**Steer-and-drive wheel module for inspection robots**

**Who and why**
- We inspect plant rooms and cable floors, and build our own robots for it. Ours need to move sideways and turn on the spot in narrow aisles.
- We need a swerve module: one wheel unit that both drives and steers. Each robot carries four.
- Volume: 40 modules a year.

**Performance**
- Carries 2 kg of robot, besides itself.
- At least 1 m/s on a level floor; climbs a 10° ramp continuously.
- Steers at 100 rpm or more, through any number of turns.
- Steering angle known at power-up, within 2°.

**Limits and loads**
- No more than 135 x 110 mm in plan, 120 mm high and 600 g.
- At least 5 mm of ground clearance.
- Survives 75 N upward at the wheel, 25 N sideways at the floor and a 30 N sideways knock near the top.
- Dry, dusty rooms, 5 to 35 °C. The robot's body keeps fingers out.

**Fits to**
- The robot's chassis sheet, up to 3 mm thick, laid on from above and cut to suit the module.
- 12 V supply, with reversible DC motor drivers whose current limit can be set; 3.3 V and 5 V logic. All plugs reachable from above.

**Service**
- Technicians change tyres on site with hex keys, leaving motors and wiring in place.
- ISO metric screws.
- 200 running hours between overhauls.

**Cost**
- Materials and bought parts under 150 euro a module, with no spending on moulds.

**Who makes it**
- Our own workshop has a lathe, mill, filament and resin printers, drill press, saws and a sheet bender. Local firms do grinding, laser cutting, casting and moulding. Circuit boards, bearings, motors and fasteners come by mail order.

---

## What the wheel must push and carry

With the module's own half kilogram, the floor pushes up with about 25 N. A 10° ramp takes 25 x sin 10° = 4.3 N; with 1 N for rolling resistance, the wheel must push 5.3 N continuously. On a 50 mm wheel, 1 m/s is 382 rpm. Turning on the spot scrubs the outer tyres, 5 mm off centre: 25 x 0.8 x 5 = 100 N mm at most.

## Two motors, one wheel

A 25 mm gearmotor at 12 V, geared 20.4:1, runs at 500 rpm and gives 0.11 N m continuously. The question is how to use two of them.

| Layout | At the brief's limits | Verdict |
|---|---|---|
| Drive motor in the turning pod, second motor steers | One motor, geared down to just reach 1 m/s, pushes 0.11 x 1.31 x 0.77 / 0.025 = 4.4 N. Endless steering needs a slip ring for six leads | Too weak; the slip ring costs money and wears |
| Both motors fixed, drive shaft down the steering axis | No slip ring, but still one motor and 4.4 N | Too weak |
| Both motors fixed, each turning a ring gear; both rings mesh with one bevel gear on the wheel | Both motors push: 6.8 N | Chosen |

When the rings turn together, the pod steers. When they turn against each other, the wheel rolls. No wire enters the pod.

The motors stand upright beside the steering axis. Lying outward, they would add 64.5 mm on each side of a 95 mm housing.

## Gears from motor to floor

The rings have 48 outer teeth of module 1.5 and the pinions 14, a ratio of 3.43. The rings' 41 bevel teeth drive 12 on the wheel, which brings the speed back to about the motor's.

| Axis | Needed | Rated | Peak at 2.5 A |
|---|---|---|---|
| Wheel | 5.3 N x 25 mm = 0.13 N m | 0.17 N m | 0.53 N m |
| Steering | 0.10 N m | 0.64 N m | 1.98 N m |

These figures allow 77% and 85% efficiency. The wheel's peak is 21 N at the floor, about where the tyres slip, so the drivers are limited to 2.5 A. The motors' 0.7 N m stall torque must never reach the printed teeth.

At peak each bevel mesh carries 0.53 / (2 x 0.0082) = 32 N. The wheel has only one bevel gear, as a second one opposite would turn the other way.

A printed D-bore on the 4 mm shaft would see about 80 MPa at the flat's edge. A brass hexagon hub, 11 mm across flats, brings that down to about 3 MPa where it fits tightly.

The lower ring lies beyond the pod's rim, so its pinion needs a long neck. Its 35 N tooth force would overhang the motor's boss by 27 mm, or 0.94 N m on a small gearbox. A bearing on a pin in the guard takes most of it instead.

## Carrying the turning pod

A thin-section bearing of this diameter would take a large share of the 150 euro. Instead, five stations on an 85 mm circle each hold two 5 x 13 x 4 bearings, 4.4 mm apart. The pod's flange runs between them, with 0.25 mm of end play. The robot's weight goes to the five upper bearings, 5 N each if they share it evenly. If only three touch, a 75 N bump puts up to 34 N on one.

Each ring runs on four V-groove rollers, 18.75 mm from the axis. Tapped aluminium spacers pass through the pod and carry the rollers metal on metal, so no roller depends on a printed thread. The rings have only 0.1 mm of play in the grooves, because more would let the spur teeth drift out of proper mesh.

The bevel gear leaves no room for a bearing in the pod beside it. So the 6.34 mm axle stands still and four bearings sit in the wheel. If all 75 N acted at the middle of the 46 mm between its supports' centres, the axle would see 34 MPa.

## Materials and processes at 40 a year

A 2,000 euro mould would put 50 euro on each module for one piece in the first year. Printing needs no mould, so the frame, pod and gears are printed and shaped for it: flat faces on the bed, reamed bearing seats, and screws that form their own threads. Pegs locate the layers; one of each main pair sits in a slot, since printed distances scatter.

| Pieces | Material | Process |
|---|---|---|
| Arcs, housing ring, standoffs, guard, arch | PETG | Filament printing |
| Pod frame, plug, magnet bridge, bearing spacers | PETG | Filament printing |
| Ring gears, wheel body | PETG | Filament printing, solid teeth |
| Main plate, both pinions | ASA, for the motors' heat | Filament printing |
| Axle | Aluminium 6061-T6 | Turned, then ground |
| Roller spacers, steady pin | Aluminium 6061-T6 | Turned |
| Pinion hubs | Brass C360 | Turned from hexagon bar, drilled, tapped |
| Sensor board | FR4 | Etched and populated |

One ring gear design serves top and bottom, and each standoff fits both sides when turned over. Gearmotors with encoders, bearings, screws, connectors, magnet and tyres are bought. The tyres are three O-rings, 35 x 4.5, stretched into grooves.

## Angle sensing and leads

A magnet on the pod turns under a 12-bit angle sensor, which hangs from a four-legged arch. It reads the absolute angle at power-up. The six leads of each motor run down behind it, through the plate and up into a keyed panel connector. A fence keeps them off the pinion. The sensor's headers also point up, so every plug goes in from above.

## Building it and changing tyres

1. Fit bearings and tyres to the wheel; glue the roller spacers into the pod; fit wheel, axle and plug.
2. Put the housing round the pod and fit the station bearings one by one.
3. Hang each ring on its rollers, then fit the bridge and magnet.
4. Fit the plate with its motors, then the lower pinion, guard and arch.
5. Grease the teeth, ridges and track; store the steering zero.

For new tyres, the lower rollers and ring come off from below. The plug and axle leave through a gate in the housing's rear, and the wheel drops out.

## Check against the brief

- **Payload, 2 kg:** to be tested; the upper bearings see 5 N each if they share it evenly.
- **Speed, 1 m/s:** met. At rated torque the motor still turns at 500 x (1 - 0.11/0.7) = 421 rpm, which gives 1.1 m/s.
- **Ramp, 10°:** met, 6.8 N against 5.3.
- **Steering, 100 rpm and endless:** met, 123 rpm at rated torque. Full steering and full driving speed are not available together.
- **Angle within 2°:** to be tested. In the worst case the magnet sits 0.35 mm off the sensor's centre, where best accuracy asks for 0.25; the angle error this adds must first be worked out against the 2°.
- **Size:** met, 120 x 96.5 x 108.7 mm against 135 x 110 x 120; the front bearings stand 1.5 mm out of the housing.
- **Mass:** estimated at 480 g; to be confirmed by weighing.
- **Ground clearance:** met, 6.2 mm against 5.
- **Bump, skid and knock:** to be tested. The knock puts 30 x 57 mm = 1.7 N m on a motor's face, so the plate is 4.2 mm thick there.
- **Dust, 5 to 35 °C:** to be tested. The gears are open, and the robot's body keeps out fingers, not dust. If grit gets into the grease, the gears need a dust cover, which isn't in the model yet.
- **Chassis:** met. A 3 mm sheet lies under four M4 corner screws, which keep 10 mm of thread, and is located by 4 mm dowels. Printed threads bear only a few refits.
- **Supply and plugs:** met; 12 V, 5 V and 3.3 V, all from above.
- **Tyre change:** to be tested. The plug's grub screw lies partly under the bridge's rim and needs a short-armed key. Both grub screws hold in printed threads; if these don't outlast repeated changes, the pod needs metal inserts.
- **ISO metric screws:** met, all are M3, M4 or M5.
- **200 hours:** to be tested. The pod's flange slides on the bearings' side faces, so the greased track is a wearing part.
- **150 euro:** not costed; materials and bought parts have to be priced for 40 modules before release. The small bearings and shared pieces serve it.
- **No moulds, 40 a year:** met; the made pieces are printed, turned or etched, and 40 a year is less than one module a week.

The rings' 0.1 mm of play is the most sensitive fit, so the first ring of each print lot is tried on its rollers.

design.py (build123d, millimetres) builds the pieces and their assembly, and ends with product, the parts list, where each made piece names the folder of its shop programs. Its other words: bodies: what moves as one, the first standing still; joins: how the copies of a body hold; joints: a tree, each at 0 in the pose drawn; couples: gears, screws, belts and cables; cables: drawn only; order: each copy with the way it comes from, and how far; show: about six seconds of the product at work; stands: false if it is held, hung or bolted down; mounted: what a wall, door or bench holds; part_of: the larger machine; carries: the load of its use; yearly: how many are made in a year; spec: the ratings, loads, sizes and flows of such a product; drives: what moves each axis; tools: tool points with their payload. Part 1 of 2:

FILE: design.py
"""Printed differential swerve module: two gearmotors turn two ring gears, which steer and drive one wheel."""
from math import acos, atan2, copysign, cos, degrees, dist, hypot, pi, radians, sin, tan

from build123d import *


# Headings are degrees round the steering axis, from the front (-y) toward the right (+x).
UP = (Align.CENTER, Align.CENTER, Align.MIN)
DOWN = (Align.CENTER, Align.CENTER, Align.MAX)
EDGE, LAYER = 0.4, 0.2  # edge break and layer height of the prints
CLEAR = {3: 3.3, 4: 4.4, 5: 5.3}  # clearance holes
PILOT = {3: 2.6, 4: 3.5, 5: 4.3}  # holes in which a screw forms its own thread
PILOT_DEPTH = 11  # of the blind ones
SINK = {3: 6.8, 4: 9.1}  # countersinks for ISO 10642 heads
STATION_SCREW_L, STACK_SCREW_L, LEG_SCREW_L, GUARD_SCREW_L = 22, 35, 18, 12
PLATE_SCREW_L = 16  # keeps 2.5 diameters of thread with a chassis 3 thick under its head
ROLLER_SCREW_L, BRIDGE_SCREW_L = 10, 16  # two diameters or more into the roller spacers
MOTOR_SCREW_L, BOARD_SCREW_L = 8, 5  # just over one diameter into the gearbox, and into the thin crown that holds 3 g of board
PEG_D, PEG_H, PEG_HOLE, PEG_DEPTH = 2.4, 1.6, 2.6, 2.2  # pegs that locate the frame's layers, a push fit as printed
PEG_SLOT_L = 3.4  # of a pair of pegs, one stands in a slot, which takes up 0.5 either way in their distance

# Wheel and axle
AXLE_Z = 25
WHEEL_W, RIM_R = 16.6, 23.6  # the rim's two flanges stand past the middle of the tyres' cord
LAND_R = 22.6  # between the tyres
TYRE_CORD, TYRE_PITCH, TYRE_BED = 4.2, 5, 0.2  # an O-ring 35 x 4.5, stretched by 16%, beds into its groove
TYRE_R = AXLE_Z - TYRE_CORD / 2
HUB_R, HUB_BORE, HUB_END, SHOULDER = 5.7, 7.2, 31.1, 0.3
WHEEL_DISH = [(18, WHEEL_W / 2), (16, 2.3), (10.2, 2.3), (HUB_R, WHEEL_W / 2)]  # the hollow on the gear's side
AXLE_D, AXLE_L, AXLE_END, AXLE_CHAMFER = 6.35, 51, 34.4, 0.5  # 1/4 inch
AXLE_FIT_D = AXLE_D - 0.01  # slides through the bearings
PULLER_D, PULLER_L, PULLER_CORE, PULLER_DEPTH = 3, 6, 2.5, 8  # the thread by which a screw draws the axle out
R168_D, R168_W, R168_SPLIT, R168_RACE, R168_SEAT = 9.525, 3.175, 7.6, 0.3, 9.5  # R168ZZ bearing and its seat
GRUB_D, GRUB_L, GRUB_BOSS_W, GRUB_TOP = 4, 8, 8.2, 10.4  # M4, as a quarter-inch one leaves no wall between the rollers
AXLE_GRUB_X, PLUG_GRUB_X = -13.2, -20.4
STEADY_HOLE, STEADY_PRESS, STEADY_JOURNAL_L, STEADY_CHAMFER = 6, 0.06, 3.3, 0.3  # the pin under the bottom pinion
COLLAR_D, COLLAR_T = 7.4, 0.5
CROWN_D, CROWN_LAND, CROWN_DROP = AXLE_D - 0.02, 1, 0.1  # the journal is crowned, so that its bearing can lean by 1.1 degrees

# Gears
PRESSURE_ANGLE, BACKLASH = 20, 0.12  # backlash: taken off each tooth
RING_TEETH, PINION_TEETH, SPUR_M = 48, 14, 1.5
RING_SHIFT, PINION_SHIFT = -0.2, 0.4  # keeps the rings' tips 0.9 or more from the stations
RING_BEVEL_TEETH, BEVEL_TEETH, BEVEL_M, BEVEL_FACE, BEVEL_SHIFT = 41, 12, 1.5, 6, 0.2
BEVEL_ADDENDUM, BEVEL_DEDENDUM = 0.9, 1.2  # stub teeth, in modules
RING_IN, RING_OUT = 6.8, 14.4  # the ring's faces, from the axle
RING_RIM_R, RIDGE_R, RIDGE_PLAY = 32, 23.9, 0.1  # the ridge's play in each V roller, close enough to keep the rings in mesh
SPUR_RATIO, BEVEL_RATIO = RING_TEETH / PINION_TEETH, RING_BEVEL_TEETH / BEVEL_TEETH
CONE_R = BEVEL_M * hypot(RING_BEVEL_TEETH, BEVEL_TEETH) / 2
BEVEL_CONE = degrees(atan2(BEVEL_TEETH, RING_BEVEL_TEETH))

# Pod
ROLLER_D, ROLLER_W, ROLLER_GROOVE, ROLLER_SPLIT = 12, 4, 1.2, 5.4  # V623ZZ
ROLLER_R, ROLLER_ANGLE, ROLLER_Z = 18.75, 35, 12.6
ROLLER_SEAT, SEAT_D = ROLLER_Z - ROLLER_W / 2, 5.2
RING_BORE_R = ROLLER_R + ROLLER_D / 2 - ROLLER_GROOVE + RIDGE_PLAY + RING_OUT - ROLLER_Z  # where the ridge's flanks end
SPACER_HOLE, SPACER_D, SPACER_COLLAR_D = 6, 5.96, 7.6  # a reamed hole, and room for the glue
SPACER_TAP, SPACER_CORE, SPACER_THREAD_L = 3, 2.5, 9  # at both ends
POD_R, POD_H, FLANGE_R, END_PLAY = 35.85, 6, 37.4, 0.2  # POD_H: each side of the axle
SLOT_W, SLOT_L, HUB_SLOT_W = 18, 52, 12.4
BEVEL_WINDOW_X, BEVEL_WINDOW_W, BEVEL_WINDOW_R = (21.4, 31.9), 22.4, 32.7
AXLE_BORE, PLUG_X, PLUG_BACK, DIMPLE = 6.5, -17, 0.2, 0.6
PLUG_W, PLUG_H, PLUG_KEY, PLUG_PLAY = 8, 6.8, 1.4, (0.3, 0.4)  # oblong, with its upper corners cut off; play in width and height
BRIDGE_TOP, DECK_T, POST_D, POST_FOOT, RIB_W, BRIDGE_HUB_D = 32, 2.8, 9.4, 16.2, 2.6, 13
POST_BORE = 7
POST_SEAT, HEAD_SOCKET_D, HEAD_SOCKET_Z = 19, 5.6, (15.4, 17.8)  # two posts fit over the heads of roller screws
MAGNET_D, MAGNET_H, MAGNET_SINK = 6, 2.5, 1.2  # the AS5600's standard magnet, 1.3 under the chip

# Frame, from the floor up
GUARD_Z, GUARD_T, GUARD_IN_R, GUARD_CORNER_Y, SKID = 6.2, 4, 40, -2.5, (20, 50)
HOUSING_Z, HOUSING_H, HOUSING_R, OPENING_R = 23.4, 8.4, 47.5, 39.5
HOUSING_IN_R, HUB_LOOP_R, GUARD_SINK, AXLE_GATE = 38.1, 12.4, 0.2, (9.4, 5.6)
WINDOW_W, WINDOW_FLOOR, WINDOW_BLEND, PAD_D, PAD_H = 16.4, 3.2, 0.6, 7.4, 0.6
STATION_HOLE, STATION_BOSS_D, SPACER_GRIP_D = 5.1, 8.8, 4.95  # the holes are drilled in a jig; a bearing spacer grips its screw
ARC_Z, ARC_H, ARC_OVERRUN = HOUSING_Z + HOUSING_H, 9.4, 7
PLATE_Z, PLATE_T, PLATE_CORNER_Y, PLATE_BLEND, PLATE_BLEND_R = ARC_Z + ARC_H, 3, 1, 68, 15
DOWEL_HOLE = 4.03  # over each station, reamed for the chassis's ISO 2338 dowels of 4
PLATE_TOP, GUARD_TOP = PLATE_Z + PLATE_T, GUARD_Z + GUARD_T
HALF_WIDTH, REAR_Y, REAR_CORNER_R = 60, 45.5, 3
STATION_R, STATIONS = 42.5, (0, 72, 144, -144, -72)
B695_D, B695_BORE, B695_W, B695_SPLIT, B695_EDGE = 13, 5, 4, 7.6, 0.2  # 695ZZ
TRACK_GAP = WINDOW_FLOOR + 2 * PAD_H
STANDOFF_H, STANDOFF_X, FRONT_SCREW_Y, REAR_SCREW_Y = PLATE_Z - GUARD_TOP, 55, 0.5, (30.5, 40.5)
FRONT_STANDOFF = [(48.5, -5), (55, -5), (HALF_WIDTH, PLATE_CORNER_Y), (HALF_WIDTH, 5.5), (55, 5.5), (48.5, 1)]
REAR_STANDOFF_X, REAR_STANDOFF_Y = 50, 25.5
FRONT_PEG, REAR_PEG = (51.2, -2.3), (STANDOFF_X, 35.5)
PEG_R, FRONT_ARC_PEG, REAR_ARC_PEG, SKID_PEG = 43.5, 58, 172, 45

# Encoder arch and sensor board
ARCH_H, ARCH_T, ARCH_OUT_R, ARCH_IN_R, ARCH_EDGE = 22.8, 4, 20, 11, 0.4
ARCH_FOOT_R, ARCH_SCREW_R, FRONT_LEG, REAR_LEG, ARCH_SEAT, ARCH_BORE = 38.7, 43.4, 35.5, 159, 6, 7.6
# The legs keep a wall of 0.9, two beads, beside and behind each screw pocket
ARCH_FRONT_EDGE = [(8.5, -13.2), (15, -26.5), (24.5, -43.5)]
ARCH_SIDE_EDGE = [(33.8, -37.5), (19.2, -18), (12.2, 6), (14, 24), (24.8, 45)]
ARCH_REAR_EDGE = [(13, 48.5), (7, 27), (5, 12.5)]  # the three edges of the arch's right half, in plan
ARCH_WINDOW = (11.2, 16)
BROW_D, BROW_Z, BROW_TILT = 6.8, 17.9, 30  # breaks the upper rim of each screw pocket
POCKET_FOOT_W = 3.6  # the pocket's mouth ends blunt, as a point would leave a skin too thin to print
KEY_L, KEY_W, KEY_H, KEY_PLAY = 7.4, 2, 0.8, (0.4, 0.1, 0.2)  # a key across each foot centres the arch on the plate
BOARD_PEG_X, BOARD_PEG_D, BOARD_PEG_HOLE = 9.5, 2, 2.1  # two pegs centre the board on the arch
BOARD_W, BOARD_T, BOARD_R, BOARD_HOLES, BOARD_HOLE_D = 23, 1.6, 1.5, 16, 3.2
BOARD_Z = PLATE_TOP + ARCH_H - ARCH_T - BOARD_T
PIN_PITCH, PIN_W, PIN_HOLE, PIN_UP, PIN_DOWN, HEADER_H = 2.54, 0.64, 1, 8, 3, 2.5
HEADER_Y = {3: -5, 4: 6}  # pins: the row's place

# Gearmotors (25D face: two M3 holes 17 apart, 7 boss, 4 mm D shaft)
MOTOR_R, MOTOR_HEADING = SPUR_M * ((RING_TEETH + PINION_TEETH) / 2 + RING_SHIFT + PINION_SHIFT), 108
GEARBOX_D, GEARBOX_H, GEARBOX_SEAMS = 25, 19.2, (4.5, 14.8)
CAN_D, CAN_H, CAP_D, CAP_H = 24.4, 30.8, 25.2, 14.5
CLIP_W, CLIP_H, CLIP_SKIRT = 6.6, 5, 1.5
MOTOR_HOLES, MOTOR_THREAD, MOTOR_BOSS_D, MOTOR_BOSS_H = 17, 6, 7, 2.5
SHAFT_D, SHAFT_FLAT, SHAFT_L = 4, 1.5, 12
THRUST_D, THRUST_T = 6, 0.3  # the washer and circlip in front of the boss
CLIP_DROP = MOTOR_BOSS_H + 2 * THRUST_T + 0.1  # from the motor's face to the circlip's underside
LEAD_D, LEAD_PITCH, LEAD_Z = 1.1, 1.2, 3
LEAD_STRAIGHT, LEAD_BEND, LEAD_SWEEP = 16.5, 4, 20  # the leads' way down behind the motors
MOTOR_PAD_R, MOTOR_PAD_T = 13, 1.2  # thickens the plate under each motor against knocks
PINION_TOP = PLATE_Z - MOTOR_PAD_T - 0.4
TOP_PINION_Z, BOTTOM_PINION_Z = ARC_Z + 0.6, AXLE_Z - RING_OUT + 0.2
PINION_W, PINION_NECK_D = 7.6, 16.4
HEX_AF, HEX_H, HEX_BORE, HEX_NOSE_D, HEX_CHAMFER = 11, 6.4, 4.02, 6, 0.3  # the brass hub in each pinion
HEX_Z, PINION_GRUB_D, PINION_GRUB_L = PINION_TOP - HEX_H, 3, 4
HEX_NOSE_H, PINION_GRUB_Z = PLATE_TOP - CLIP_DROP - PINION_TOP, HEX_Z + HEX_H / 2
HEX_PRESS, HEX_PLAY, HEX_FLOAT, HEX_RELIEF = 0.04, 0.25, 0.2, (0.8, 3.4)  # top pinion tight, bottom pinion floating; room for the set screw's end

# Motor sockets: Micro-Fit 3.0, 2 x 3, whose ears latch in a panel 1.4 to 2.54 thick with a cut-out of 13.2 x 7.2
SOCKET_AT, SOCKET_BODY, SOCKET_FRONT, SOCKET_BACK, SOCKET_WIRE_IN = (42, 38.6), (9.9, 6.9), 11, 6, 3
SOCKET_PITCH, SOCKET_CUTOUT, SOCKET_CATCH, SOCKET_KEY_W = 3, (13.2, 7.2), 1.4, 4
SOCKET_PANEL_T, SOCKET_REBATE = 2, (15.6, 8.4)
SOCKET_Z = PLATE_TOP - SOCKET_PANEL_T
LEAD_SLOT_AT, LEAD_SLOT = (43.5, 30.4), (10, 2.4)  # the leads go down through the plate and turn up into the socket
FENCE_T, FENCE_L, FENCE_H = 1.4, 12, 9  # a wall under the plate between leads and pinion


def polar(r, heading):
    return (r * sin(radians(heading)), -r * cos(radians(heading)))


def both_sides(points):
    return [(side * x, y) for x, y in points for side in (1, -1)]


STATION_XY = [polar(STATION_R, a) for a in STATIONS]
ROLLER_XY = both_sides([polar(ROLLER_R, 90 - ROLLER_ANGLE), polar(ROLLER_R, 90 + ROLLER_ANGLE)])
BRIDGE_SCREW_XY, BRIDGE_SOCKET_XY = ROLLER_XY[1:3], ROLLER_XY[::3]  # the two diagonals
RIGHT_MOTOR, LEFT_MOTOR = both_sides([polar(MOTOR_R, MOTOR_HEADING)])
MOTOR_TURN = MOTOR_HEADING - 90
MOTOR_SCREW_XY = both_sides([tuple(c + d for c, d in zip(RIGHT_MOTOR, polar(way * MOTOR_HOLES / 2, MOTOR_TURN))) for way in (1, -1)])
STANDOFF_XY = both_sides([(STANDOFF_X, y) for y in (FRONT_SCREW_Y, *REAR_SCREW_Y)])
STANDOFF_PEG_XY = both_sides([FRONT_PEG, REAR_PEG])
FRONT_LEG_XY, REAR_LEG_XY = both_sides([polar(ARCH_SCREW_R, FRONT_LEG)]), both_sides([polar(ARCH_SCREW_R, REAR_LEG)])
FRONT_ARC_PEG_XY, REAR_ARC_PEG_XY = both_sides([polar(PEG_R, FRONT_ARC_PEG)]), both_sides([polar(PEG_R, REAR_ARC_PEG)])
SKID_PEG_XY = both_sides([polar(PEG_R, SKID_PEG)])
BOARD_SCREW_XY = both_sides([(BOARD_HOLES / 2, -BOARD_HOLES / 2), (BOARD_HOLES / 2, BOARD_HOLES / 2)])
BOARD_PEG_XY = both_sides([(BOARD_PEG_X, 0)])
ARCH_FEET = [Location(polar(ARCH_SCREW_R, heading), heading) for heading in (FRONT_LEG, -FRONT_LEG, REAR_LEG, -REAR_LEG)]


def at_height(points, z):
    return [(x, y, z) for x, y in points]


def turned(profile):
    """A solid of revolution about Z, from (radius, height) corners."""
    with BuildPart() as body:
        with BuildSketch(Plane.XZ):
            Polygon(*profile, align=None)
        revolve(axis=Axis.Z)
    return body.part


def peg(d=PEG_D):
    return turned([(0, 0), (d / 2, 0), (d / 2, PEG_H - EDGE), (d / 2 - EDGE, PEG_H), (0, PEG_H)])


def bore(d, depth, lead=0.3):
    """The room of a hole that runs down from z = 0, with a lead-in."""
    return turned([(0, 0), (d / 2 + lead, 0), (d / 2, -lead), (d / 2, -depth), (0, -depth)])


def holes(points, z, d, depth, from_below=False):
    """The rooms of holes with a lead-in that start in the face at z."""
    return [Location((x, y, z), (180 * from_below, 0, 0)) * bore(d, depth) for x, y in points]


def hole_and_slot(pair, z, from_below=False, lead=0.3):
    """The rooms for two pegs in a line along x: a round hole for the first, which locates, and a slot for the second, which only clocks."""
    with BuildPart() as slot:
        with BuildSketch():
            SlotOverall(PEG_SLOT_L, PEG_HOLE)
        extrude(amount=-PEG_DEPTH)
        with BuildSketch():  # lead-in
            SlotOverall(PEG_SLOT_L + 2 * lead, PEG_HOLE + 2 * lead)
        extrude(amount=-lead, taper=45)
    return holes(pair[:1], z, PEG_HOLE, PEG_DEPTH, from_below) + [Location((*pair[1], z), (180 * from_below, 0, 0)) * slot.part]


def sector(r_in, r_out, start, end):
    """Part of a ring between two headings."""
    with BuildSketch() as outline:
        with BuildLine():
            for r in (r_in, r_out):
                ThreePointArc(polar(r, start), polar(r, (start + end) / 2), polar(r, end))
            for heading in (start, end):
                Line(polar(r_in, heading), polar(r_out, heading))
        make_face()
    return outline.sketch


def flank(module, teeth, shift, addendum=1, dedendum=1.25):
    """An involute flank from root to tip, as (radius, half the tooth's angle)."""
    alpha, pitch_r = radians(PRESSURE_ANGLE), module * teeth / 2
    base_r, root_r, tip_r = pitch_r * cos(alpha), pitch_r + module * (shift - dedendum), pitch_r + module * (shift + addendum)
    at_base = (pi / 2 + 2 * shift * tan(alpha) - BACKLASH / module) / teeth + tan(alpha) - alpha
    start = max(base_r, root_r)
    radii = [start + (tip_r - start) * k for k in (0, 0.15, 0.4, 0.7, 1)]
    points = [(r, at_base - tan(acos(base_r / r)) + acos(base_r / r)) for r in radii]
    return root_r, points


def spur_outline(teeth, shift):
    """A spur gear with one tooth on +x."""
    root_r, points = flank(SPUR_M, teeth, shift)
    step, spot = 2 * pi / teeth, lambda r, angle: (r * cos(angle), r * sin(angle))
    (foot_r, foot), (tip_r, tip) = points[0], points[-1]
    with BuildSketch() as outline:
        with BuildLine():
            for middle in (k * step for k in range(teeth)):
                for side in (1, -1):
                    Spline([spot(r, middle + side * half) for r, half in points])
                    if foot_r > root_r:
                        Line(spot(root_r, middle + side * foot), spot(foot_r, middle + side * foot))
                ThreePointArc(spot(tip_r, middle - tip), spot(tip_r, middle), spot(tip_r, middle + tip))
                ThreePointArc(spot(root_r, middle + foot), spot(root_r, middle + step / 2), spot(root_r, middle + step - foot))
        make_face()
    return outline.sketch


def on_cone(cone, distance, height):
    """(radius, axial) of a point that lies at a distance from the apex, and above the pitch cone by what is height at the large end."""
    along, above = distance, height * distance / CONE_R
    return (along * sin(radians(cone)) + above * cos(radians(cone)), along * cos(radians(cone)) - above * sin(radians(cone)))


def bevel_gap(teeth, cone, shift, run_out):
    """One tooth space of a straight bevel gear about Z, with a round root; apex at the origin, on the +x side."""
    virtual = teeth / cos(radians(cone))
    _, points = flank(BEVEL_M, virtual, shift, BEVEL_ADDENDUM, BEVEL_ADDENDUM)
    pitch_r = BEVEL_M * virtual / 2
    spot = lambda r, half: (r * sin(pi / virtual - half), r * cos(pi / virtual - half) - pitch_r)
    foot, middle, tip = (spot(*points[k]) for k in (0, 2, 4))
    floor, mouth = (0, BEVEL_M * (shift - BEVEL_DEDENDUM)), (tip[0] + 0.3, tip[1] + 0.8)
    other = lambda p: (-p[0], p[1])
    with BuildPart() as gap:
        for distance in (CONE_R - BEVEL_FACE - run_out, CONE_R + 0.6):
            r, z = on_cone(cone, distance, 0)
            with BuildSketch(Plane((r, 0, z), x_dir=(0, -1, 0), z_dir=(r, 0, z))):
                with BuildLine():
                    size = lambda *corners: [(u * distance / CONE_R, v * distance / CONE_R) for u, v in corners]
                    ThreePointArc(*size(foot, middle, tip))
                    Polyline(*size(tip, mouth, other(mouth), other(tip)))
                    ThreePointArc(*size(other(tip), other(middle), other(foot)))
                    ThreePointArc(*size(other(foot), floor, foot))
                make_face()
        loft(ruled=True)
    return gap.part


def frame_outline(blend, corner_y, blend_r=0):
    """The plan of plate and guard: the round housing, and the square rear that takes the motors."""
    with BuildSketch() as outline:
        right = [polar(HOUSING_R, blend), (HALF_WIDTH, corner_y), (HALF_WIDTH, REAR_Y)]
        Polygon(*right, *[(-x, y) for x, y in reversed(right)], align=None)
        fillet(outline.vertices().group_by(Axis.Y)[-1], REAR_CORNER_R)
        fillet(outline.vertices().filter_by_position(Axis.Y, corner_y - 0.1, corner_y + 0.1), 1.5)
        Circle(HOUSING_R)
        if blend_r:
            fillet(outline.vertices().filter_by_position(Axis.Y, right[0][1] - 0.1, right[0][1] + 0.1), blend_r)
    return outline.sketch


def make_main_plate():
    """Carries the motors and the arch. The robot's chassis lies on it, on dowels, under the four corner screws;
    while those are out, the two inner rear screws, the stack screws and the pegs keep the frame together."""
    fence_y = LEAD_SLOT_AT[1] - LEAD_SLOT[1] / 2 - FENCE_T / 2
    with BuildPart() as plate:
        extrude(frame_outline(PLATE_BLEND, PLATE_CORNER_Y, PLATE_BLEND_R), PLATE_T)
        with BuildSketch():  # the pads under the motors, from arc to arc and back to the fence
            with Locations(RIGHT_MOTOR):
                Circle(MOTOR_PAD_R)
            with Locations((LEAD_SLOT_AT[0], fence_y)):
                Rectangle(FENCE_L, MOTOR_PAD_R, align=(Align.CENTER, Align.MAX))
            add(sector(OPENING_R - 1, HOUSING_R, STATIONS[1] + ARC_OVERRUN + 1, STATIONS[2] - ARC_OVERRUN - 1))
            mirror(about=Plane.YZ)
        extrude(amount=MOTOR_PAD_T, dir=(0, 0, -1))
        Hole(OPENING_R)
        chamfer(plate.edges().group_by(Axis.Z)[-1], EDGE)
        with Locations(STATION_XY):
            Hole(DOWEL_HOLE / 2)
        with Locations(STANDOFF_XY + FRONT_LEG_XY + REAR_LEG_XY):
            Hole(CLEAR[4] / 2)
        with Locations((0, 0, PLATE_T)), Locations(ARCH_FEET):
            Box(*(size + play for size, play in zip((KEY_L, KEY_W, KEY_H), KEY_PLAY)), align=DOWN, mode=Mode.SUBTRACT)
        add(holes([RIGHT_MOTOR, LEFT_MOTOR], PLATE_T, MOTOR_BOSS_D + 0.2, PLATE_T + MOTOR_PAD_T), mode=Mode.SUBTRACT)
        with Locations([Location(xy, (180, 0, 0)) for xy in at_height(MOTOR_SCREW_XY, -MOTOR_PAD_T)]):
            CounterSinkHole(CLEAR[3] / 2, SINK[3] / 2, counter_sink_angle=90)
        with Locations(both_sides([SOCKET_AT])):
            Box(*SOCKET_CUTOUT, PLATE_T, align=UP, mode=Mode.SUBTRACT)
            Box(*SOCKET_REBATE, PLATE_T - SOCKET_PANEL_T, align=UP, mode=Mode.SUBTRACT)
            with Locations((0, SOCKET_CUTOUT[1] / 2)):  # lets the catch through, and keys the socket
                Box(SOCKET_KEY_W, 2 * SOCKET_CATCH, PLATE_T, align=UP, mode=Mode.SUBTRACT)
        with Locations(both_sides([LEAD_SLOT_AT])):
            Box(*LEAD_SLOT, PLATE_T, align=UP, mode=Mode.SUBTRACT)
        with Locations(both_sides([(LEAD_SLOT_AT[0], fence_y)])):
            Box(FENCE_L, FENCE_T, FENCE_H, align=DOWN)
        with Locations(FRONT_ARC_PEG_XY + REAR_ARC_PEG_XY + STANDOFF_PEG_XY):
            add(peg(), rotation=(180, 0, 0))
    return plate.part


def housing_arc(stations, leg_xy, leg_hole, peg_xy):
    """The layer between plate and housing ring; its pads bear on the upper bearings' inner rings."""
    plan = sector(OPENING_R, HOUSING_R, stations[0] - ARC_OVERRUN, stations[-1] + ARC_OVERRUN)
    station_xy = [polar(STATION_R, a) for a in stations]
    with BuildPart() as arc:
        extrude(plan, ARC_H, dir=(0, 0, 1))
        rims = arc.edges().filter_by(GeomType.CIRCLE)
        chamfer(rims.group_by(SortBy.RADIUS)[-1], 0.2)
        with Locations(station_xy):
            Cylinder(STATION_BOSS_D / 2, ARC_H, align=UP)  # bosses
            Cylinder(PAD_D / 2, PAD_H, align=DOWN)
        add(holes(station_xy, -PAD_H, PILOT[5], ARC_H + PAD_H, True), mode=Mode.SUBTRACT)
        with Locations(leg_xy):
            Hole(leg_hole / 2)
        add(hole_and_slot(peg_xy, 0, True) + hole_and_slot(peg_xy, ARC_H), mode=Mode.SUBTRACT)  # round on the top pinion's side
    return arc.part


def make_front_arc():
    return housing_arc((STATIONS[4], STATIONS[0], STATIONS[1]), FRONT_LEG_XY, CLEAR[4], FRONT_ARC_PEG_XY)


def make_rear_arc():
    return housing_arc((STATIONS[2], STATIONS[3] + 360), REAR_LEG_XY, PILOT[4], REAR_ARC_PEG_XY)


def make_housing_ring():
    """Each window holds an upper station bearing; the lower one hangs under the window's floor. Its five holes set the steering bearing's circle."""
    with BuildPart() as ring:
        Cylinder(HOUSING_R, HOUSING_H, align=UP)
        chamfer(ring.edges().filter_by(GeomType.CIRCLE), 0.3)
        with Locations(Location(LEFT_MOTOR, -MOTOR_TURN)):  # a loop round the bottom pinion's neck
            Cylinder(HUB_LOOP_R, HOUSING_H, align=UP)
            Hole(PINION_NECK_D / 2 + 0.8)
            Box(PINION_NECK_D, PINION_NECK_D - 3, HOUSING_H, align=(Align.MIN, Align.CENTER, Align.MIN), mode=Mode.SUBTRACT)
        Hole(HOUSING_IN_R)
        with Locations((0, STATION_R)):  # plug and axle come out through this gate when the tyres are changed
            Box(AXLE_GATE[0], WINDOW_W, AXLE_GATE[1], align=UP, mode=Mode.SUBTRACT)
        with BuildSketch(Plane.XY.offset(WINDOW_FLOOR)) as windows:  # the room round the wall, so that the windows' jambs can be blended
            Circle(HOUSING_R + 1)
            Circle(HOUSING_R, mode=Mode.SUBTRACT)
            with PolarLocations(STATION_R, len(STATIONS), -90):
                Rectangle(WINDOW_W, WINDOW_W)
            fillet([v for v in windows.vertices() if abs(hypot(v.X, v.Y) - HOUSING_R) < 0.01 and abs(v.Y) > 0.1], WINDOW_BLEND)
            with PolarLocations(STATION_R, len(STATIONS), -90):
                Rectangle(WINDOW_W, WINDOW_W + 4 * WINDOW_BLEND, mode=Mode.INTERSECT)
        extrude(amount=HOUSING_H, mode=Mode.SUBTRACT)
        with Locations(at_height(STATION_XY, WINDOW_FLOOR)):
            Cylinder(PAD_D / 2, PAD_H, align=UP)
        add(holes(STATION_XY, 0, STATION_HOLE, HOUSING_H, True), mode=Mode.SUBTRACT)
        with Locations(FRONT_LEG_XY):
            Hole(CLEAR[4] / 2)
        add(hole_and_slot(SKID_PEG_XY[::-1], 0, True), mode=Mode.SUBTRACT)  # round on the steady pin's side
        with Locations(at_height(FRONT_ARC_PEG_XY + REAR_ARC_PEG_XY, HOUSING_H)):
            add(peg())
    return ring.part


def make_bearing_spacer():
    """Pushed onto a station screw, it is captive and keeps the lower bearing on the screw."""
    with BuildPart() as spacer:
        Cylinder(PAD_D / 2, PAD_H, align=UP)
        Hole(SPACER_GRIP_D / 2)
    return spacer.part


def standoff(plan, screw_xy, peg_xy):
    """Both ends are alike, and the pilot holes go right through: the left one is the right one turned over."""
    with BuildPart() as post:
        extrude(plan, STANDOFF_H, dir=(0, 0, 1))
        for z, from_below in ((0, True), (STANDOFF_H, False)):
            add(holes(screw_xy, z, PILOT[4], STANDOFF_H / 2, from_below) + holes([peg_xy], z, PEG_HOLE, PEG_DEPTH, from_below), mode=Mode.SUBTRACT)
    return post.part


def make_front_standoff():
    with BuildSketch() as plan:
        Polygon(*FRONT_STANDOFF, align=None)
        fillet(plan.vertices(), 1.5)
    return standoff(plan.sketch, [(STANDOFF_X, FRONT_SCREW_Y)], FRONT_PEG)


def make_rear_standoff():
    with BuildSketch() as plan:
        with Locations((REAR_STANDOFF_X, REAR_STANDOFF_Y)):
            Rectangle(HALF_WIDTH - REAR_STANDOFF_X, REAR_Y - REAR_STANDOFF_Y, align=Align.MIN)
        fillet(plan.vertices(), REAR_CORNER_R)
    return standoff(plan.sketch, [(STANDOFF_X, y) for y in REAR_SCREW_Y], REAR_PEG)


def make_base_guard():
    """Closes the underside round the lower ring; two skids rise to the housing beside its open front."""
    height = HOUSING_Z - GUARD_Z
    sweep_r = height - GUARD_T
    with BuildPart() as guard:
        extrude(frame_outline(SKID[1], GUARD_CORNER_Y), height)
        Hole(GUARD_IN_R)
        # The open front, with the skid's rounded nose
        with BuildSketch(Plane((0, 0, 0), x_dir=(*polar(1, SKID[0] + 90), 0), z_dir=(*polar(1, SKID[0]), 0))):
            with BuildLine():
                Polyline((0, height), (-height, height), (-height, 0), (height, 0))
                RadiusArc((height, 0), (0, height), height)
            make_face()
        extrude(amount=HALF_WIDTH, mode=Mode.SUBTRACT)
        # The skid's back sweeps down to the flat frame
        with BuildSketch(Plane((0, 0, 0), x_dir=(*polar(1, SKID[1] + 90), 0), z_dir=(*polar(1, SKID[1]), 0))):
            with BuildLine():
                Polyline((sweep_r, GUARD_T), (2 * HALF_WIDTH, GUARD_T), (2 * HALF_WIDTH, height), (0, height))
                RadiusArc((sweep_r, GUARD_T), (0, height), sweep_r)
            make_face()
        extrude(amount=2 * HALF_WIDTH, both=True, mode=Mode.SUBTRACT)
        split(bisect_by=Plane.YZ)
        chamfer([edge for edge in guard.edges() if guard_rim(edge)], EDGE)
        mirror(about=Plane.YZ)
        with Locations([Location(xy, (180, 0, 0)) for xy in at_height(STANDOFF_XY, 0)]):
            add(turned([(0, 0), (SINK[4] / 2, 0), (SINK[4] / 2, -GUARD_SINK), (CLEAR[4] / 2, (CLEAR[4] - SINK[4]) / 2 - GUARD_SINK), (CLEAR[4] / 2, -GUARD_T), (0, -GUARD_T)]), mode=Mode.SUBTRACT)
        add(holes(FRONT_LEG_XY, height, PILOT[4], PILOT_DEPTH), mode=Mode.SUBTRACT)
        with Locations(at_height(STANDOFF_PEG_XY, GUARD_T) + at_height(SKID_PEG_XY, height)):
            add(peg())
        add(holes([LEFT_MOTOR], GUARD_T, STEADY_HOLE, GUARD_T), mode=Mode.SUBTRACT)
    return guard.part


def guard_rim(edge):
    """The outer edges along the guard's underside and nose."""
    a, middle, b = edge @ 0, edge @ 0.5, edge @ 1
    heading = degrees(atan2(middle.X, -middle.Y))
    outer = hypot(middle.X, middle.Y) > HOUSING_R - 0.1 and middle.X > 0.1
    return outer and (middle.Z < 0.01 or heading < SKID[1] - 5 and abs(a.Z - b.Z) > 1)


def make_encoder_arch():
    """A dome cut to four legs; the sensor board hangs under its window."""
    under = ARCH_H - ARCH_T
    with BuildPart() as arch:
        with BuildSketch(Plane.XZ) as dome:
            Polygon((0, under), (ARCH_FOOT_R, under), (ARCH_FOOT_R, 0), (HOUSING_R, 0), (HOUSING_R, ARCH_H), (0, ARCH_H), align=None)
            fillet(dome.vertices().sort_by_distance((HOUSING_R, ARCH_H))[0], ARCH_OUT_R)
            fillet(dome.vertices().sort_by_distance((ARCH_FOOT_R, under))[0], ARCH_IN_R)
        revolve(axis=Axis.Z)
        with BuildSketch() as plan:
            with BuildLine():
                Line((0, ARCH_FRONT_EDGE[0][1]), ARCH_FRONT_EDGE[0])
                ThreePointArc(*ARCH_FRONT_EDGE)
                Polyline(ARCH_FRONT_EDGE[-1], polar(HALF_WIDTH, FRONT_LEG), ARCH_SIDE_EDGE[0])
                Spline(*ARCH_SIDE_EDGE)
                Polyline(ARCH_SIDE_EDGE[-1], polar(HALF_WIDTH, REAR_LEG), ARCH_REAR_EDGE[0])
                ThreePointArc(*ARCH_REAR_EDGE)
                Line(ARCH_REAR_EDGE[-1], (0, ARCH_REAR_EDGE[-1][1]))
                mirror(about=Plane.YZ)
            make_face()
            fillet([v for v in plan.vertices() if 5 < hypot(v.X, v.Y) < 20 and abs(v.X) > 1], 2)
        extrude(amount=ARCH_H, mode=Mode.INTERSECT)
        crown = arch.faces().sort_by(Axis.Z)[-1]
        backs = [face for face in arch.faces() if face.geom_type in (GeomType.TORUS, GeomType.CYLINDER) and face.normal_at().dot(face.center()) > 30]
        seams = [edge for face in (crown, *backs) for edge in face.edges()]
        chamfer([edge for edge in seams if seams.count(edge) == 1 and edge.center().Z > 0.1], ARCH_EDGE)
        Box(*ARCH_WINDOW, ARCH_H, align=UP, mode=Mode.SUBTRACT)
        with Locations(BOARD_SCREW_XY):
            Hole(PILOT[3] / 2)
        with Locations(at_height(BOARD_PEG_XY, under)):
            add(peg(BOARD_PEG_D), rotation=(180, 0, 0))
        with Locations(ARCH_FEET):
            Box(KEY_L, KEY_W, KEY_H, align=DOWN)
        chamfer(arch.edges().group_by(Axis.Z)[0], LAYER)
        with Locations(at_height(FRONT_LEG_XY + REAR_LEG_XY, ARCH_H)):
            CounterBoreHole(CLEAR[4] / 2, ARCH_BORE / 2, ARCH_H - ARCH_SEAT)
        with Locations(ARCH_FEET):
            with Locations((0, 0, BROW_Z)):
                Cylinder(BROW_D / 2, 2 * BROW_D, rotation=(-BROW_TILT, 0, 0), mode=Mode.SUBTRACT)
            with Locations((0, 0, ARCH_SEAT)):
                Box(POCKET_FOOT_W, ARCH_BORE, ARCH_H, align=(Align.CENTER, Align.MAX, Align.MIN), mode=Mode.SUBTRACT)
    return arch.part


def make_ring_gear():
    """The upper ring, about the wheel's centre; the lower one is the same, turned over."""
    cone, addendum = 90 - BEVEL_CONE, BEVEL_M * (BEVEL_ADDENDUM - BEVEL_SHIFT)
    tip_r, tip_z = on_cone(cone, CONE_R, addendum)
    ridge = RING_OUT - ROLLER_Z - (RING_BORE_R - RIDGE_R)
    with BuildPart() as ring:
        extrude(Plane.XY.offset(RING_IN) * spur_outline(RING_TEETH, RING_SHIFT), RING_OUT - RING_IN, dir=(0, 0, 1))
        Hole(RING_RIM_R)
        add(turned([(RING_RIM_R, RING_OUT), (RING_BORE_R, RING_OUT), (RIDGE_R, ROLLER_Z + ridge), (RIDGE_R, ROLLER_Z - ridge), (RING_BORE_R, 2 * ROLLER_Z - RING_OUT),
                    (RING_BORE_R, RING_IN), (RING_IN * tip_r / tip_z, RING_IN), (RING_RIM_R, RING_RIM_R * tip_z / tip_r)]))
        with PolarLocations(0, RING_BEVEL_TEETH):
            add(bevel_gap(RING_BEVEL_TEETH, cone, -BEVEL_SHIFT, 1), mode=Mode.SUBTRACT)
    return ring.part


def make_pinion_hub():
    """Takes the motor's torque by a set screw on the shaft's flat (on +x), and gives it to the pinion by its hexagon; its nose stops on the circlip"""
    top, r, c, corner = HEX_H + HEX_NOSE_H, HEX_BORE / 2, HEX_CHAMFER, HEX_AF / 2 / cos(radians(30))
    lead = corner + c - HEX_AF / 2
    with BuildPart() as hub:
        with BuildSketch():
            RegularPolygon(HEX_AF / 2, 6, major_radius=False, rotation=30)
        extrude(amount=top)
        add(turned([(r, 0), (corner - lead, 0), (corner + c, lead + c), (corner + c, HEX_H), (HEX_NOSE_D / 2, HEX_H), (HEX_NOSE_D / 2, top), (r + c, top), (r, top - c)]), mode=Mode.INTERSECT)
        with Locations(Location((0, 0, PINION_GRUB_Z - HEX_Z), (0, 90, 0))):
            Cylinder(PINION_GRUB_D / 2, HEX_AF, align=UP, mode=Mode.SUBTRACT)
    return hub.part


def hub_pocket(top, across, depth):
    """The room for a pinion hub: it bears beside the corners, and each flat is relieved for the set screw's end."""
    with BuildPart() as room:
        with BuildSketch(Plane.XY.offset(top)):
            RegularPolygon(across / 2, 6, major_radius=False, rotation=30)
            with PolarLocations(across / 2, 6):
                Rectangle(*HEX_RELIEF)
        extrude(amount=-depth)
        for z, flare in ((top - EDGE, 0), (top, HEX_CHAMFER)):  # lead-in
            with BuildSketch(Plane.XY.offset(z)):
                RegularPolygon(across / 2 + flare, 6, major_radius=False, rotation=30)
        loft(ruled=True)
        with Locations((0, 0, top - depth)):  # for the shaft's end
            Cylinder(SHAFT_D / 2 + 0.5, 2, align=DOWN)
    return room.part


def pinion_outline():
    """A tooth gap lies on +x."""
    return spur_outline(PINION_TEETH, PINION_SHIFT).rotate(Axis.Z, 180 / PINION_TEETH)


def make_top_pinion():
    """Pushed up over its hub to the pocket's floor, once the set screw is tight."""
    height = PINION_TOP - TOP_PINION_Z
    with BuildPart() as pinion:
        extrude(pinion_outline(), height, dir=(0, 0, 1))
        add(hub_pocket(height, HEX_AF - HEX_PRESS, HEX_H), mode=Mode.SUBTRACT)
    return pinion.part


def make_bottom_pinion():
    """Reaches past the pod's rim to the lower ring. It stands on a steady bearing and floats on its hub, so the guard may lie 0.45 off the motor's axis"""
    height = PINION_TOP - BOTTOM_PINION_Z
    with BuildPart() as pinion:
        extrude(pinion_outline(), PINION_W, dir=(0, 0, 1))
        Cylinder(PINION_NECK_D / 2, height, align=UP)
        chamfer(pinion.edges().group_by(Axis.Z)[-1], LAYER)
        add(hub_pocket(height, HEX_AF + HEX_PLAY, HEX_H + HEX_FLOAT), mode=Mode.SUBTRACT)
        seat, relief = R168_SEAT / 2, R168_SEAT / 2 - SHOULDER
        add(turned([(0, 0), (seat + 0.3, 0), (seat, 0.3), (seat, R168_W), (relief, R168_W), (relief, R168_W + EDGE), (0, R168_W + EDGE + relief)]), mode=Mode.SUBTRACT)
    return pinion.part


def pod_disc():
    """The pod's rim: the shoulder runs on the station bearings, and the flange lies between them with 0.25 of end play."""
    ledge = TRACK_GAP / 2 - 0.05
    foot = ledge + B695_EDGE
    return turned([(0, -POD_H), (POD_R - EDGE, -POD_H), (POD_R, EDGE - POD_H), (POD_R, -foot), (FLANGE_R, FLANGE_R - POD_R - foot), (FLANGE_R, ledge),
                   (POD_R, ledge), (POD_R, POD_H - EDGE), (POD_R - EDGE, POD_H), (0, POD_H)])


def plug_bar(width, height):
    """The plug's keyed section, from PLUG_X out past the rim: it goes into its slot one way up only."""
    with BuildPart() as bar:
        with BuildSketch(Plane.YZ.offset(PLUG_X)) as section:
            with Locations((0, -PLUG_H / 2)):
                Rectangle(width, height, align=(Align.CENTER, Align.MIN))
            chamfer(section.vertices().group_by(Axis.Y)[-1], PLUG_KEY)
        extrude(amount=-FLANGE_R)
    return bar.part


def make_pod_frame():
    """Holds the axle and the roller spacers, about the wheel's centre."""
    slot_w, slot_h = PLUG_W + PLUG_PLAY[0], PLUG_H + PLUG_PLAY[1]
    with BuildPart() as pod:
        add(pod_disc())
        with BuildSketch():  # the boss for the two grub screws
            SlotCenterPoint((AXLE_GRUB_X, 0), (PLUG_GRUB_X, 0), GRUB_BOSS_W)
        extrude(amount=GRUB_TOP)
        with BuildSketch():  # room for the wheel, its hub and its bevel gear
            RectangleRounded(SLOT_W, SLOT_L, 2)
            Rectangle(BEVEL_WINDOW_X[1], HUB_SLOT_W, align=(Align.MIN, Align.CENTER))
            with Locations((BEVEL_WINDOW_X[0], 0)):
                Rectangle(BEVEL_WINDOW_X[1] - BEVEL_WINDOW_X[0], BEVEL_WINDOW_W, align=(Align.MIN, Align.CENTER))
            Circle(BEVEL_WINDOW_R, mode=Mode.INTERSECT)
        extrude(amount=GRUB_TOP, both=True, mode=Mode.SUBTRACT)
        # Thrust pads for the wheel bearings' inner rings
        for x, way in ((-WHEEL_W / 2 - END_PLAY, -1), (HUB_END + END_PLAY, 1)):
            with Locations(Location((x, 0, 0), (0, 90 * way, 0))):
                Cone(R168_SPLIT / 2 + 0.3, R168_SPLIT / 2 + 1.3, 1, align=UP)
        with Locations(Location((AXLE_END, 0, 0), (0, 90, 0))):
            Cylinder(AXLE_BORE / 2, 2 * FLANGE_R, align=DOWN, mode=Mode.SUBTRACT)
        add(plug_bar(slot_w, slot_h), mode=Mode.SUBTRACT)
        add(holes([(AXLE_GRUB_X, 0), (PLUG_GRUB_X, 0)], GRUB_TOP, PILOT[GRUB_D], GRUB_TOP), mode=Mode.SUBTRACT)
        with Locations((PLUG_GRUB_X, 0, slot_h - PLUG_H / 2)):  # two layers by which the printer bridges round the hole
            Box(PILOT[GRUB_D] + 0.1, slot_w - 2 * PLUG_KEY, LAYER, align=UP, mode=Mode.SUBTRACT)
            Box(PILOT[GRUB_D] + 0.1, PILOT[GRUB_D] + 0.1, 2 * LAYER, align=UP, mode=Mode.SUBTRACT)
        add(holes(ROLLER_XY, POD_H, SPACER_HOLE, 2 * POD_H), mode=Mode.SUBTRACT)
    return pod.part


def make_axle_plug():
    """Shuts the axle in and closes the track behind it, set back a little; a grub screw's point sits in its dimple."""
    with BuildPart() as plug:
        with Locations((PLUG_BACK, 0)):
            add(pod_disc())
        add(plug_bar(PLUG_W, PLUG_H), mode=Mode.INTERSECT)
        chamfer(plug.faces().sort_by(Axis.X)[-1].edges(), EDGE)
        with Locations((PLUG_GRUB_X, 0, PLUG_H / 2)):
            Cone(GRUB_D / 2 - EDGE, GRUB_D / 2 - EDGE + DIMPLE, DIMPLE, align=DOWN, mode=Mode.SUBTRACT)
    return plug.part


def make_roller_spacer():
    """Goes through the pod to its collar, and carries a V roller on each end, metal on metal; z = 0 is the axle's height."""
    seat, shank, collar = SEAT_D / 2, SPACER_D / 2, SPACER_COLLAR_D / 2
    with BuildPart() as spacer:
        add(turned([(0, -ROLLER_SEAT), (seat, -ROLLER_SEAT), (shank, shank - seat - ROLLER_SEAT), (shank, POD_H), (collar, POD_H),
                    (collar, ROLLER_SEAT - collar + seat), (seat, ROLLER_SEAT), (0, ROLLER_SEAT)]))
        Hole(SPACER_CORE / 2)
        with Locations((0, 0, ROLLER_SEAT), Location((0, 0, -ROLLER_SEAT), (180, 0, 0))):
            Hole(SPACER_TAP / 2, SPACER_THREAD_L)
    return spacer.part


def make_magnet_bridge():
    """Holds the magnet over the wheel. Two posts centre it on the heads of roller screws; the other two are screwed down on their rollers' inner rings."""
    foot = ROLLER_Z + ROLLER_W / 2
    span_x, span_y = (2 * v for v in ROLLER_XY[2])
    with BuildPart() as bridge:
        with BuildSketch(Plane.XY.offset(BRIDGE_TOP)):
            RectangleRounded(span_x + POST_D, span_y + POST_D, POST_D / 2)
            Rectangle(span_x + POST_D - 2 * RIB_W, span_y + POST_D - 2 * RIB_W, mode=Mode.SUBTRACT)
            for way in (1, -1):
                Rectangle(2 * ROLLER_R, RIB_W, rotation=way * ROLLER_ANGLE)
            Circle(BRIDGE_HUB_D / 2)
        extrude(amount=-DECK_T)
        with Locations(BRIDGE_SCREW_XY):
            add(turned([(0, foot), (SEAT_D / 2, foot), (SEAT_D / 2 + POST_FOOT - foot, POST_FOOT), (POST_D / 2, POST_FOOT), (POST_D / 2, BRIDGE_TOP), (0, BRIDGE_TOP)]))
        mouth, floor = HEAD_SOCKET_Z
        with Locations(at_height(BRIDGE_SOCKET_XY, mouth)):
            Cylinder(POST_D / 2, BRIDGE_TOP - mouth, align=UP)
        add(holes(BRIDGE_SOCKET_XY, mouth, HEAD_SOCKET_D, floor - mouth, True), mode=Mode.SUBTRACT)
        with Locations(at_height(ROLLER_XY, BRIDGE_TOP)):
            CounterBoreHole(CLEAR[3] / 2, POST_BORE / 2, BRIDGE_TOP - POST_SEAT)
        chamfer(bridge.faces().sort_by(Axis.Z)[-1].outer_wire().edges(), 0.3)
        # Two layers under each screw's seat let the printer bridge it without support
        with BuildSketch(mode=Mode.PRIVATE) as slot:
            Rectangle(POST_BORE + 1, CLEAR[3] + 0.1)
            Circle(POST_BORE / 2, mode=Mode.INTERSECT)
        with BuildSketch(Plane.XY.offset(POST_SEAT)) as slots:
            with Locations(ROLLER_XY):
                add(slot.sketch)
        extrude(slots.sketch, -LAYER, mode=Mode.SUBTRACT)
        with Locations(at_height(ROLLER_XY, POST_SEAT)):
            Box(CLEAR[3] + 0.1, CLEAR[3] + 0.1, 2 * LAYER, align=DOWN, mode=Mode.SUBTRACT)
        add(holes([(0, 0)], BRIDGE_TOP, MAGNET_D + 0.1, MAGNET_SINK), mode=Mode.SUBTRACT)
    return bridge.part

def make_wheel_body():
    """Rim, hub and small bevel gear in one, about Z, with the wheel's centre at the origin. The tyres lie in grooves between two flanges."""
    half, seat, inner = WHEEL_W / 2, R168_SEAT / 2, HUB_BORE / 2
    toe, heel = (on_cone(BEVEL_CONE, distance, BEVEL_M * (BEVEL_ADDENDUM + BEVEL_SHIFT)) for distance in (CONE_R - BEVEL_FACE, CONE_R))
    back = (heel[0] - (HUB_END - heel[1]) / tan(radians(BEVEL_CONE)), HUB_END)
    near, far, relief = 2 * R168_W - half, HUB_END - 2 * R168_W, seat - SHOULDER - inner
    with BuildPart() as wheel:
        add(turned([(inner, near + relief), (seat - SHOULDER, near), (seat, near), (seat, 0.3 - half), (seat + 0.3, -half), (RIM_R - 0.3, -half), (RIM_R, 0.3 - half),
                    (RIM_R, half - 0.3), (RIM_R - 0.3, half), *WHEEL_DISH,
                    (HUB_R, toe[1] - (toe[0] - HUB_R)), toe, heel, back, (seat + 0.3, HUB_END), (seat, HUB_END - 0.3), (seat, far), (seat - SHOULDER, far), (inner, far - relief)]))
        with BuildSketch(Plane.XZ):
            with Locations((TYRE_R + TYRE_BED + TYRE_CORD / 2, 0)), GridLocations(0, TYRE_PITCH, 1, 3):
                SlotCenterToCenter(TYRE_CORD, TYRE_CORD)
            with Locations((LAND_R, 0)):
                Rectangle(TYRE_CORD, 2 * TYRE_PITCH, align=(Align.MIN, Align.CENTER))
        revolve(axis=Axis.Z, mode=Mode.SUBTRACT)
        with PolarLocations(0, BEVEL_TEETH, 180 / BEVEL_TEETH):
            add(bevel_gap(BEVEL_TEETH, BEVEL_CONE, BEVEL_SHIFT, 3.5), mode=Mode.SUBTRACT)
    return wheel.part


def make_axle():
    with BuildPart() as axle:
        Cylinder(AXLE_FIT_D / 2, AXLE_L, align=UP)
        chamfer(axle.edges().filter_by(GeomType.CIRCLE), AXLE_CHAMFER)
        add(turned([(0, 0), (PULLER_D / 2, 0), (PULLER_D / 2, PULLER_L), (PULLER_CORE / 2, PULLER_L), (PULLER_CORE / 2, PULLER_DEPTH), (0, PULLER_DEPTH + 0.3 * PULLER_CORE)]), mode=Mode.SUBTRACT)
    return axle.part


def make_steady_pin():
    """Its shank is pressed into the guard, and the collar shuts it in under the bottom pinion's bearing; z = 0 is the guard's top."""
    shank, journal, top, c = (STEADY_HOLE + STEADY_PRESS) / 2, CROWN_D / 2, COLLAR_T + STEADY_JOURNAL_L, STEADY_CHAMFER
    middle, end = COLLAR_T + STEADY_JOURNAL_L / 2, journal - CROWN_DROP
    return turned([(0, -GUARD_T), (shank - c, -GUARD_T), (shank, c - GUARD_T), (shank, 0), (COLLAR_D / 2, 0), (COLLAR_D / 2, COLLAR_T), (end, COLLAR_T),
                   (journal, middle - CROWN_LAND / 2), (journal, middle + CROWN_LAND / 2), (end, top - c), (end - c, top), (0, top)])


def header_pins(count):
    return [((k - (count - 1) / 2) * PIN_PITCH, HEADER_Y[count]) for k in range(count)]


def make_sensor_board():
    with BuildPart() as board:
        with BuildSketch():
            RectangleRounded(BOARD_W, BOARD_W, BOARD_R)
            with Locations(BOARD_SCREW_XY):
                Circle(BOARD_HOLE_D / 2, mode=Mode.SUBTRACT)
            with Locations(BOARD_PEG_XY):
                Circle(BOARD_PEG_HOLE / 2, mode=Mode.SUBTRACT)
            with Locations(header_pins(3) + header_pins(4)):
                Circle(PIN_HOLE / 2, mode=Mode.SUBTRACT)
        extrude(amount=BOARD_T)
    return board.part


# Bought parts


def make_header_strip(count):
    with BuildPart() as strip:
        with BuildSketch():
            with Locations(header_pins(count)):
                RectangleRounded(PIN_PITCH + 0.2, PIN_PITCH, 0.5)
                Rectangle(PIN_W - 0.04, PIN_W - 0.04, mode=Mode.SUBTRACT)
        extrude(amount=HEADER_H)
    return strip.part


def make_header_pin():
    with BuildPart() as pin:
        with Locations((0, 0, -PIN_DOWN)):
            Box(PIN_W, PIN_W, PIN_DOWN + PIN_UP, align=UP)
    return pin.part


def seam(d, z):
    """The room of a fine groove round a case."""
    return turned([(d / 2 - 0.1, z), (d / 2 + 0.1, z - 0.2), (d / 2 + 0.1, z + 0.2)])


def make_gearbox():
    with BuildPart() as gearbox:
        Cylinder(GEARBOX_D / 2, GEARBOX_H, align=UP)
        Cylinder(MOTOR_BOSS_D / 2, MOTOR_BOSS_H, align=DOWN)
        add([seam(GEARBOX_D, z) for z in GEARBOX_SEAMS], mode=Mode.SUBTRACT)
        with Locations((0, MOTOR_HOLES / 2), (0, -MOTOR_HOLES / 2)):
            Cylinder(1.5, MOTOR_THREAD, align=UP, mode=Mode.SUBTRACT)
        with Locations((0, 0, -MOTOR_BOSS_H)):
            Cylinder(SHAFT_D / 2 + 0.02, MOTOR_BOSS_H + MOTOR_THREAD, align=UP, mode=Mode.SUBTRACT)
    return gearbox.part


def make_motor_shaft():
    with BuildPart() as shaft:
        with Locations((0, 0, -SHAFT_L)):
            Cylinder(SHAFT_D / 2, SHAFT_L + MOTOR_THREAD, align=UP)
        chamfer(shaft.edges().group_by(Axis.Z)[0], 0.3)
        with Locations((0, 0, -CLIP_DROP)):
            Cylinder(THRUST_D / 2 - 0.3, THRUST_T, align=UP)
        with Locations((SHAFT_FLAT, 0, -CLIP_DROP)):
            Box(SHAFT_D, SHAFT_D, SHAFT_L, align=(Align.MIN, Align.CENTER, Align.MAX), mode=Mode.SUBTRACT)
    return shaft.part


def make_motor_can():
    with BuildPart() as can:
        Cylinder(CAN_D / 2, CAN_H, align=UP)
    return can.part


def make_encoder_cap():
    """Three clips hold the cover on; the leads leave toward +y."""
    with BuildPart() as cap:
        Cylinder(CAP_D / 2, CAP_H, align=UP)
        add(seam(CAP_D, CLIP_SKIRT), mode=Mode.SUBTRACT)
        with PolarLocations(CAP_D / 2, 3, -90):
            with Locations((0, 0, CLIP_H)):
                Box(1.8, CLIP_W, CAP_H, align=UP, mode=Mode.SUBTRACT)
            with Locations((0, CLIP_W / 2, CLIP_SKIRT), (0, -CLIP_W / 2, CLIP_SKIRT)):
                Box(1.8, 0.3, CLIP_H, align=UP, mode=Mode.SUBTRACT)
            Box(1.2, 2.6, 3, align=UP, mode=Mode.SUBTRACT)
            with Locations((-0.4, 0, CLIP_SKIRT)):
                Box(0.6, 2, 1.2, align=UP)
        with Locations((0, CAP_D / 2, LEAD_Z)):
            Box(6 * LEAD_PITCH + 0.4, 2, LEAD_D + 0.4, mode=Mode.SUBTRACT)
    return cap.part


def make_motor_socket():
    """The keyed panel connector on a motor's leads; z = 0 is the panel's underside, the mouth looks up and the catch to +y."""
    length, w = SOCKET_BODY
    wall, edge, root, barb = length / 2, SOCKET_CUTOUT[0] / 2, SOCKET_FRONT - 3, SOCKET_PANEL_T + 0.1
    with BuildPart() as socket:
        with Locations((0, 0, -SOCKET_BACK)):
            Box(length, w, SOCKET_BACK + SOCKET_FRONT, align=UP)
        with BuildSketch(Plane.XZ):  # the ears
            Polygon((wall, root + 2), (wall, root), (edge - 0.8, root), (edge - 0.8, -1.2), (edge + 0.9, -1.2), (edge + 0.9, 0), (edge - 0.1, 0),
                    (edge - 0.1, barb), (edge + 0.4, barb), (edge - 0.1, barb + 2), (edge - 0.1, root), align=None)
            mirror(about=Plane.YZ)
        extrude(amount=2, both=True)
        with GridLocations(SOCKET_PITCH, SOCKET_PITCH, 3, 2):
            with Locations((0, 0, SOCKET_FRONT)):
                Box(2.6, 2.6, 7, align=DOWN, mode=Mode.SUBTRACT)
            with Locations((0, 0, -SOCKET_BACK)):
                Box(2, 2, SOCKET_WIRE_IN, align=UP, mode=Mode.SUBTRACT)
        with BuildSketch(Plane.YZ):  # the catch for the plug's latch, with its lead-in
            Polygon((w / 2, SOCKET_FRONT - 0.5), (w / 2, root), (w / 2 + SOCKET_CATCH, root), align=None)
        extrude(amount=SOCKET_CATCH / 2, both=True)
    return socket.part


def make_plain_ring(inside, outside, width):
    with BuildPart() as ring:
        Cylinder(outside / 2, width, align=UP)
        Hole(inside / 2)
    return ring.part


def make_roller_outer():
    r, middle = ROLLER_D / 2, ROLLER_W / 2
    return turned([(ROLLER_SPLIT / 2 + 0.05, 0.2), (r - 1.4, 0.2), (r - 1.4, 0), (r, 0), (r, middle - ROLLER_GROOVE), (r - ROLLER_GROOVE, middle), (r, middle + ROLLER_GROOVE), (r, ROLLER_W),
                   (r - 1.4, ROLLER_W), (r - 1.4, ROLLER_W - 0.2), (ROLLER_SPLIT / 2 + 0.05, ROLLER_W - 0.2)])


def make_bearing_outer(split_d, outside, width, race=0, edge=0):
    """The outer ring, with its shields set back from the faces; race: how far its balls reach into the inner ring."""
    r, lip, inner = outside / 2, (3 * outside + split_d) / 8, split_d / 2 + 0.02
    balls = [(inner, width / 2 + 0.5), (inner - race, width / 2 + 0.5), (inner - race, width / 2 - 0.5), (inner, width / 2 - 0.5)] if race else []
    rim = [(r - edge, 0), (r, edge), (r, width - edge), (r - edge, width)] if edge else [(r, 0), (r, width)]
    return turned([(inner, 0.3), (lip, 0.3), (lip, 0), *rim, (lip, width), (lip, width - 0.3), (inner, width - 0.3), *balls])


def make_small_bearing_inner():
    r, middle = R168_SPLIT / 2, R168_W / 2
    return turned([(AXLE_D / 2, 0), (r, 0), (r, middle - 0.52), (r - R168_RACE, middle - 0.52), (r - R168_RACE, middle + 0.52), (r, middle + 0.52), (r, R168_W), (AXLE_D / 2, R168_W)])


HEADS = {3: (5.5, 3, 2.5), 4: (7, 4, 3), 5: (8.5, 5, 4)}  # ISO 4762: head diameter, height, key


def hex_socket(key, top, depth):
    with BuildPart() as room:
        with BuildSketch(Plane.XY.offset(top)):
            RegularPolygon(key / 2, 6, major_radius=False)
        extrude(amount=-depth)
    return room.part


def make_cap_screw(d, length):
    head_d, head_h, key = HEADS[d]
    with BuildPart() as screw:
        add(turned([(0, -length), (0.38 * d, -length), (d / 2, 0.12 * d - length), (d / 2, 0), (head_d / 2, 0), (head_d / 2, 0.9 * head_h), (head_d / 2 - 0.1 * head_h, head_h), (0, head_h)]))
        add(hex_socket(key, head_h, 0.55 * head_h), mode=Mode.SUBTRACT)
    return screw.part


def make_countersunk_screw(d, length):
    with BuildPart() as screw:
        add(turned([(0, -length), (0.4 * d, -length), (d / 2, 0.1 * d - length), (d / 2, -0.62 * d), (1.12 * d, 0), (0, 0)]))
        add(hex_socket(d / 2 + 0.5, 0, 0.44 * d), mode=Mode.SUBTRACT)
    return screw.part


def make_grub_screw(d, length):
    with BuildPart() as screw:
        add(turned([(0, -length), (0.38 * d, -length), (d / 2, 0.12 * d - length), (d / 2, 0), (0, 0)]))
        add(hex_socket(d / 2, 0, 0.4 * length), mode=Mode.SUBTRACT)
    return screw.part


def make_tyre():
    with BuildPart() as tyre:
        Torus(TYRE_R, TYRE_CORD / 2)
    return tyre.part


def make_magnet():
    with BuildPart() as magnet:
        Cylinder(MAGNET_D / 2, MAGNET_H, align=UP)
        chamfer(magnet.edges().filter_by(GeomType.CIRCLE), 0.15)
    return magnet.part


# Places
OVER, ALONG_X = (180, 0, 0), (0, 90, 0)
PINION_TURN = MOTOR_TURN * (1 + SPUR_RATIO) - 3 * 360 / PINION_TEETH  # in mesh, with the hub's set screw looking outward
MOTORS = [(RIGHT_MOTOR, MOTOR_TURN), (LEFT_MOTOR, -MOTOR_TURN)]
SHAFTS = [(RIGHT_MOTOR, PINION_TURN), (LEFT_MOTOR, 180 - PINION_TURN)]
CAP_Z = PLATE_TOP + GEARBOX_H + CAN_H
STATION_AT = at_height(STATION_XY, AXLE_Z + TRACK_GAP / 2) + at_height(STATION_XY, AXLE_Z - TRACK_GAP / 2 - B695_W)
ROLLER_AT = at_height(ROLLER_XY, AXLE_Z + ROLLER_SEAT) + at_height(ROLLER_XY, AXLE_Z - ROLLER_SEAT - ROLLER_W)
WHEEL_BEARING_X = [-WHEEL_W / 2, R168_W - WHEEL_W / 2, HUB_END - R168_W, HUB_END - 2 * R168_W]
R168_AT = [Location((x, 0, AXLE_Z), ALONG_X) for x in WHEEL_BEARING_X] + [Location((*LEFT_MOTOR, BOTTOM_PINION_Z))]

if __name__ == "__main__":
    front_standoff, rear_standoff, ring_gear = make_front_standoff(), make_rear_standoff(), make_ring_gear()
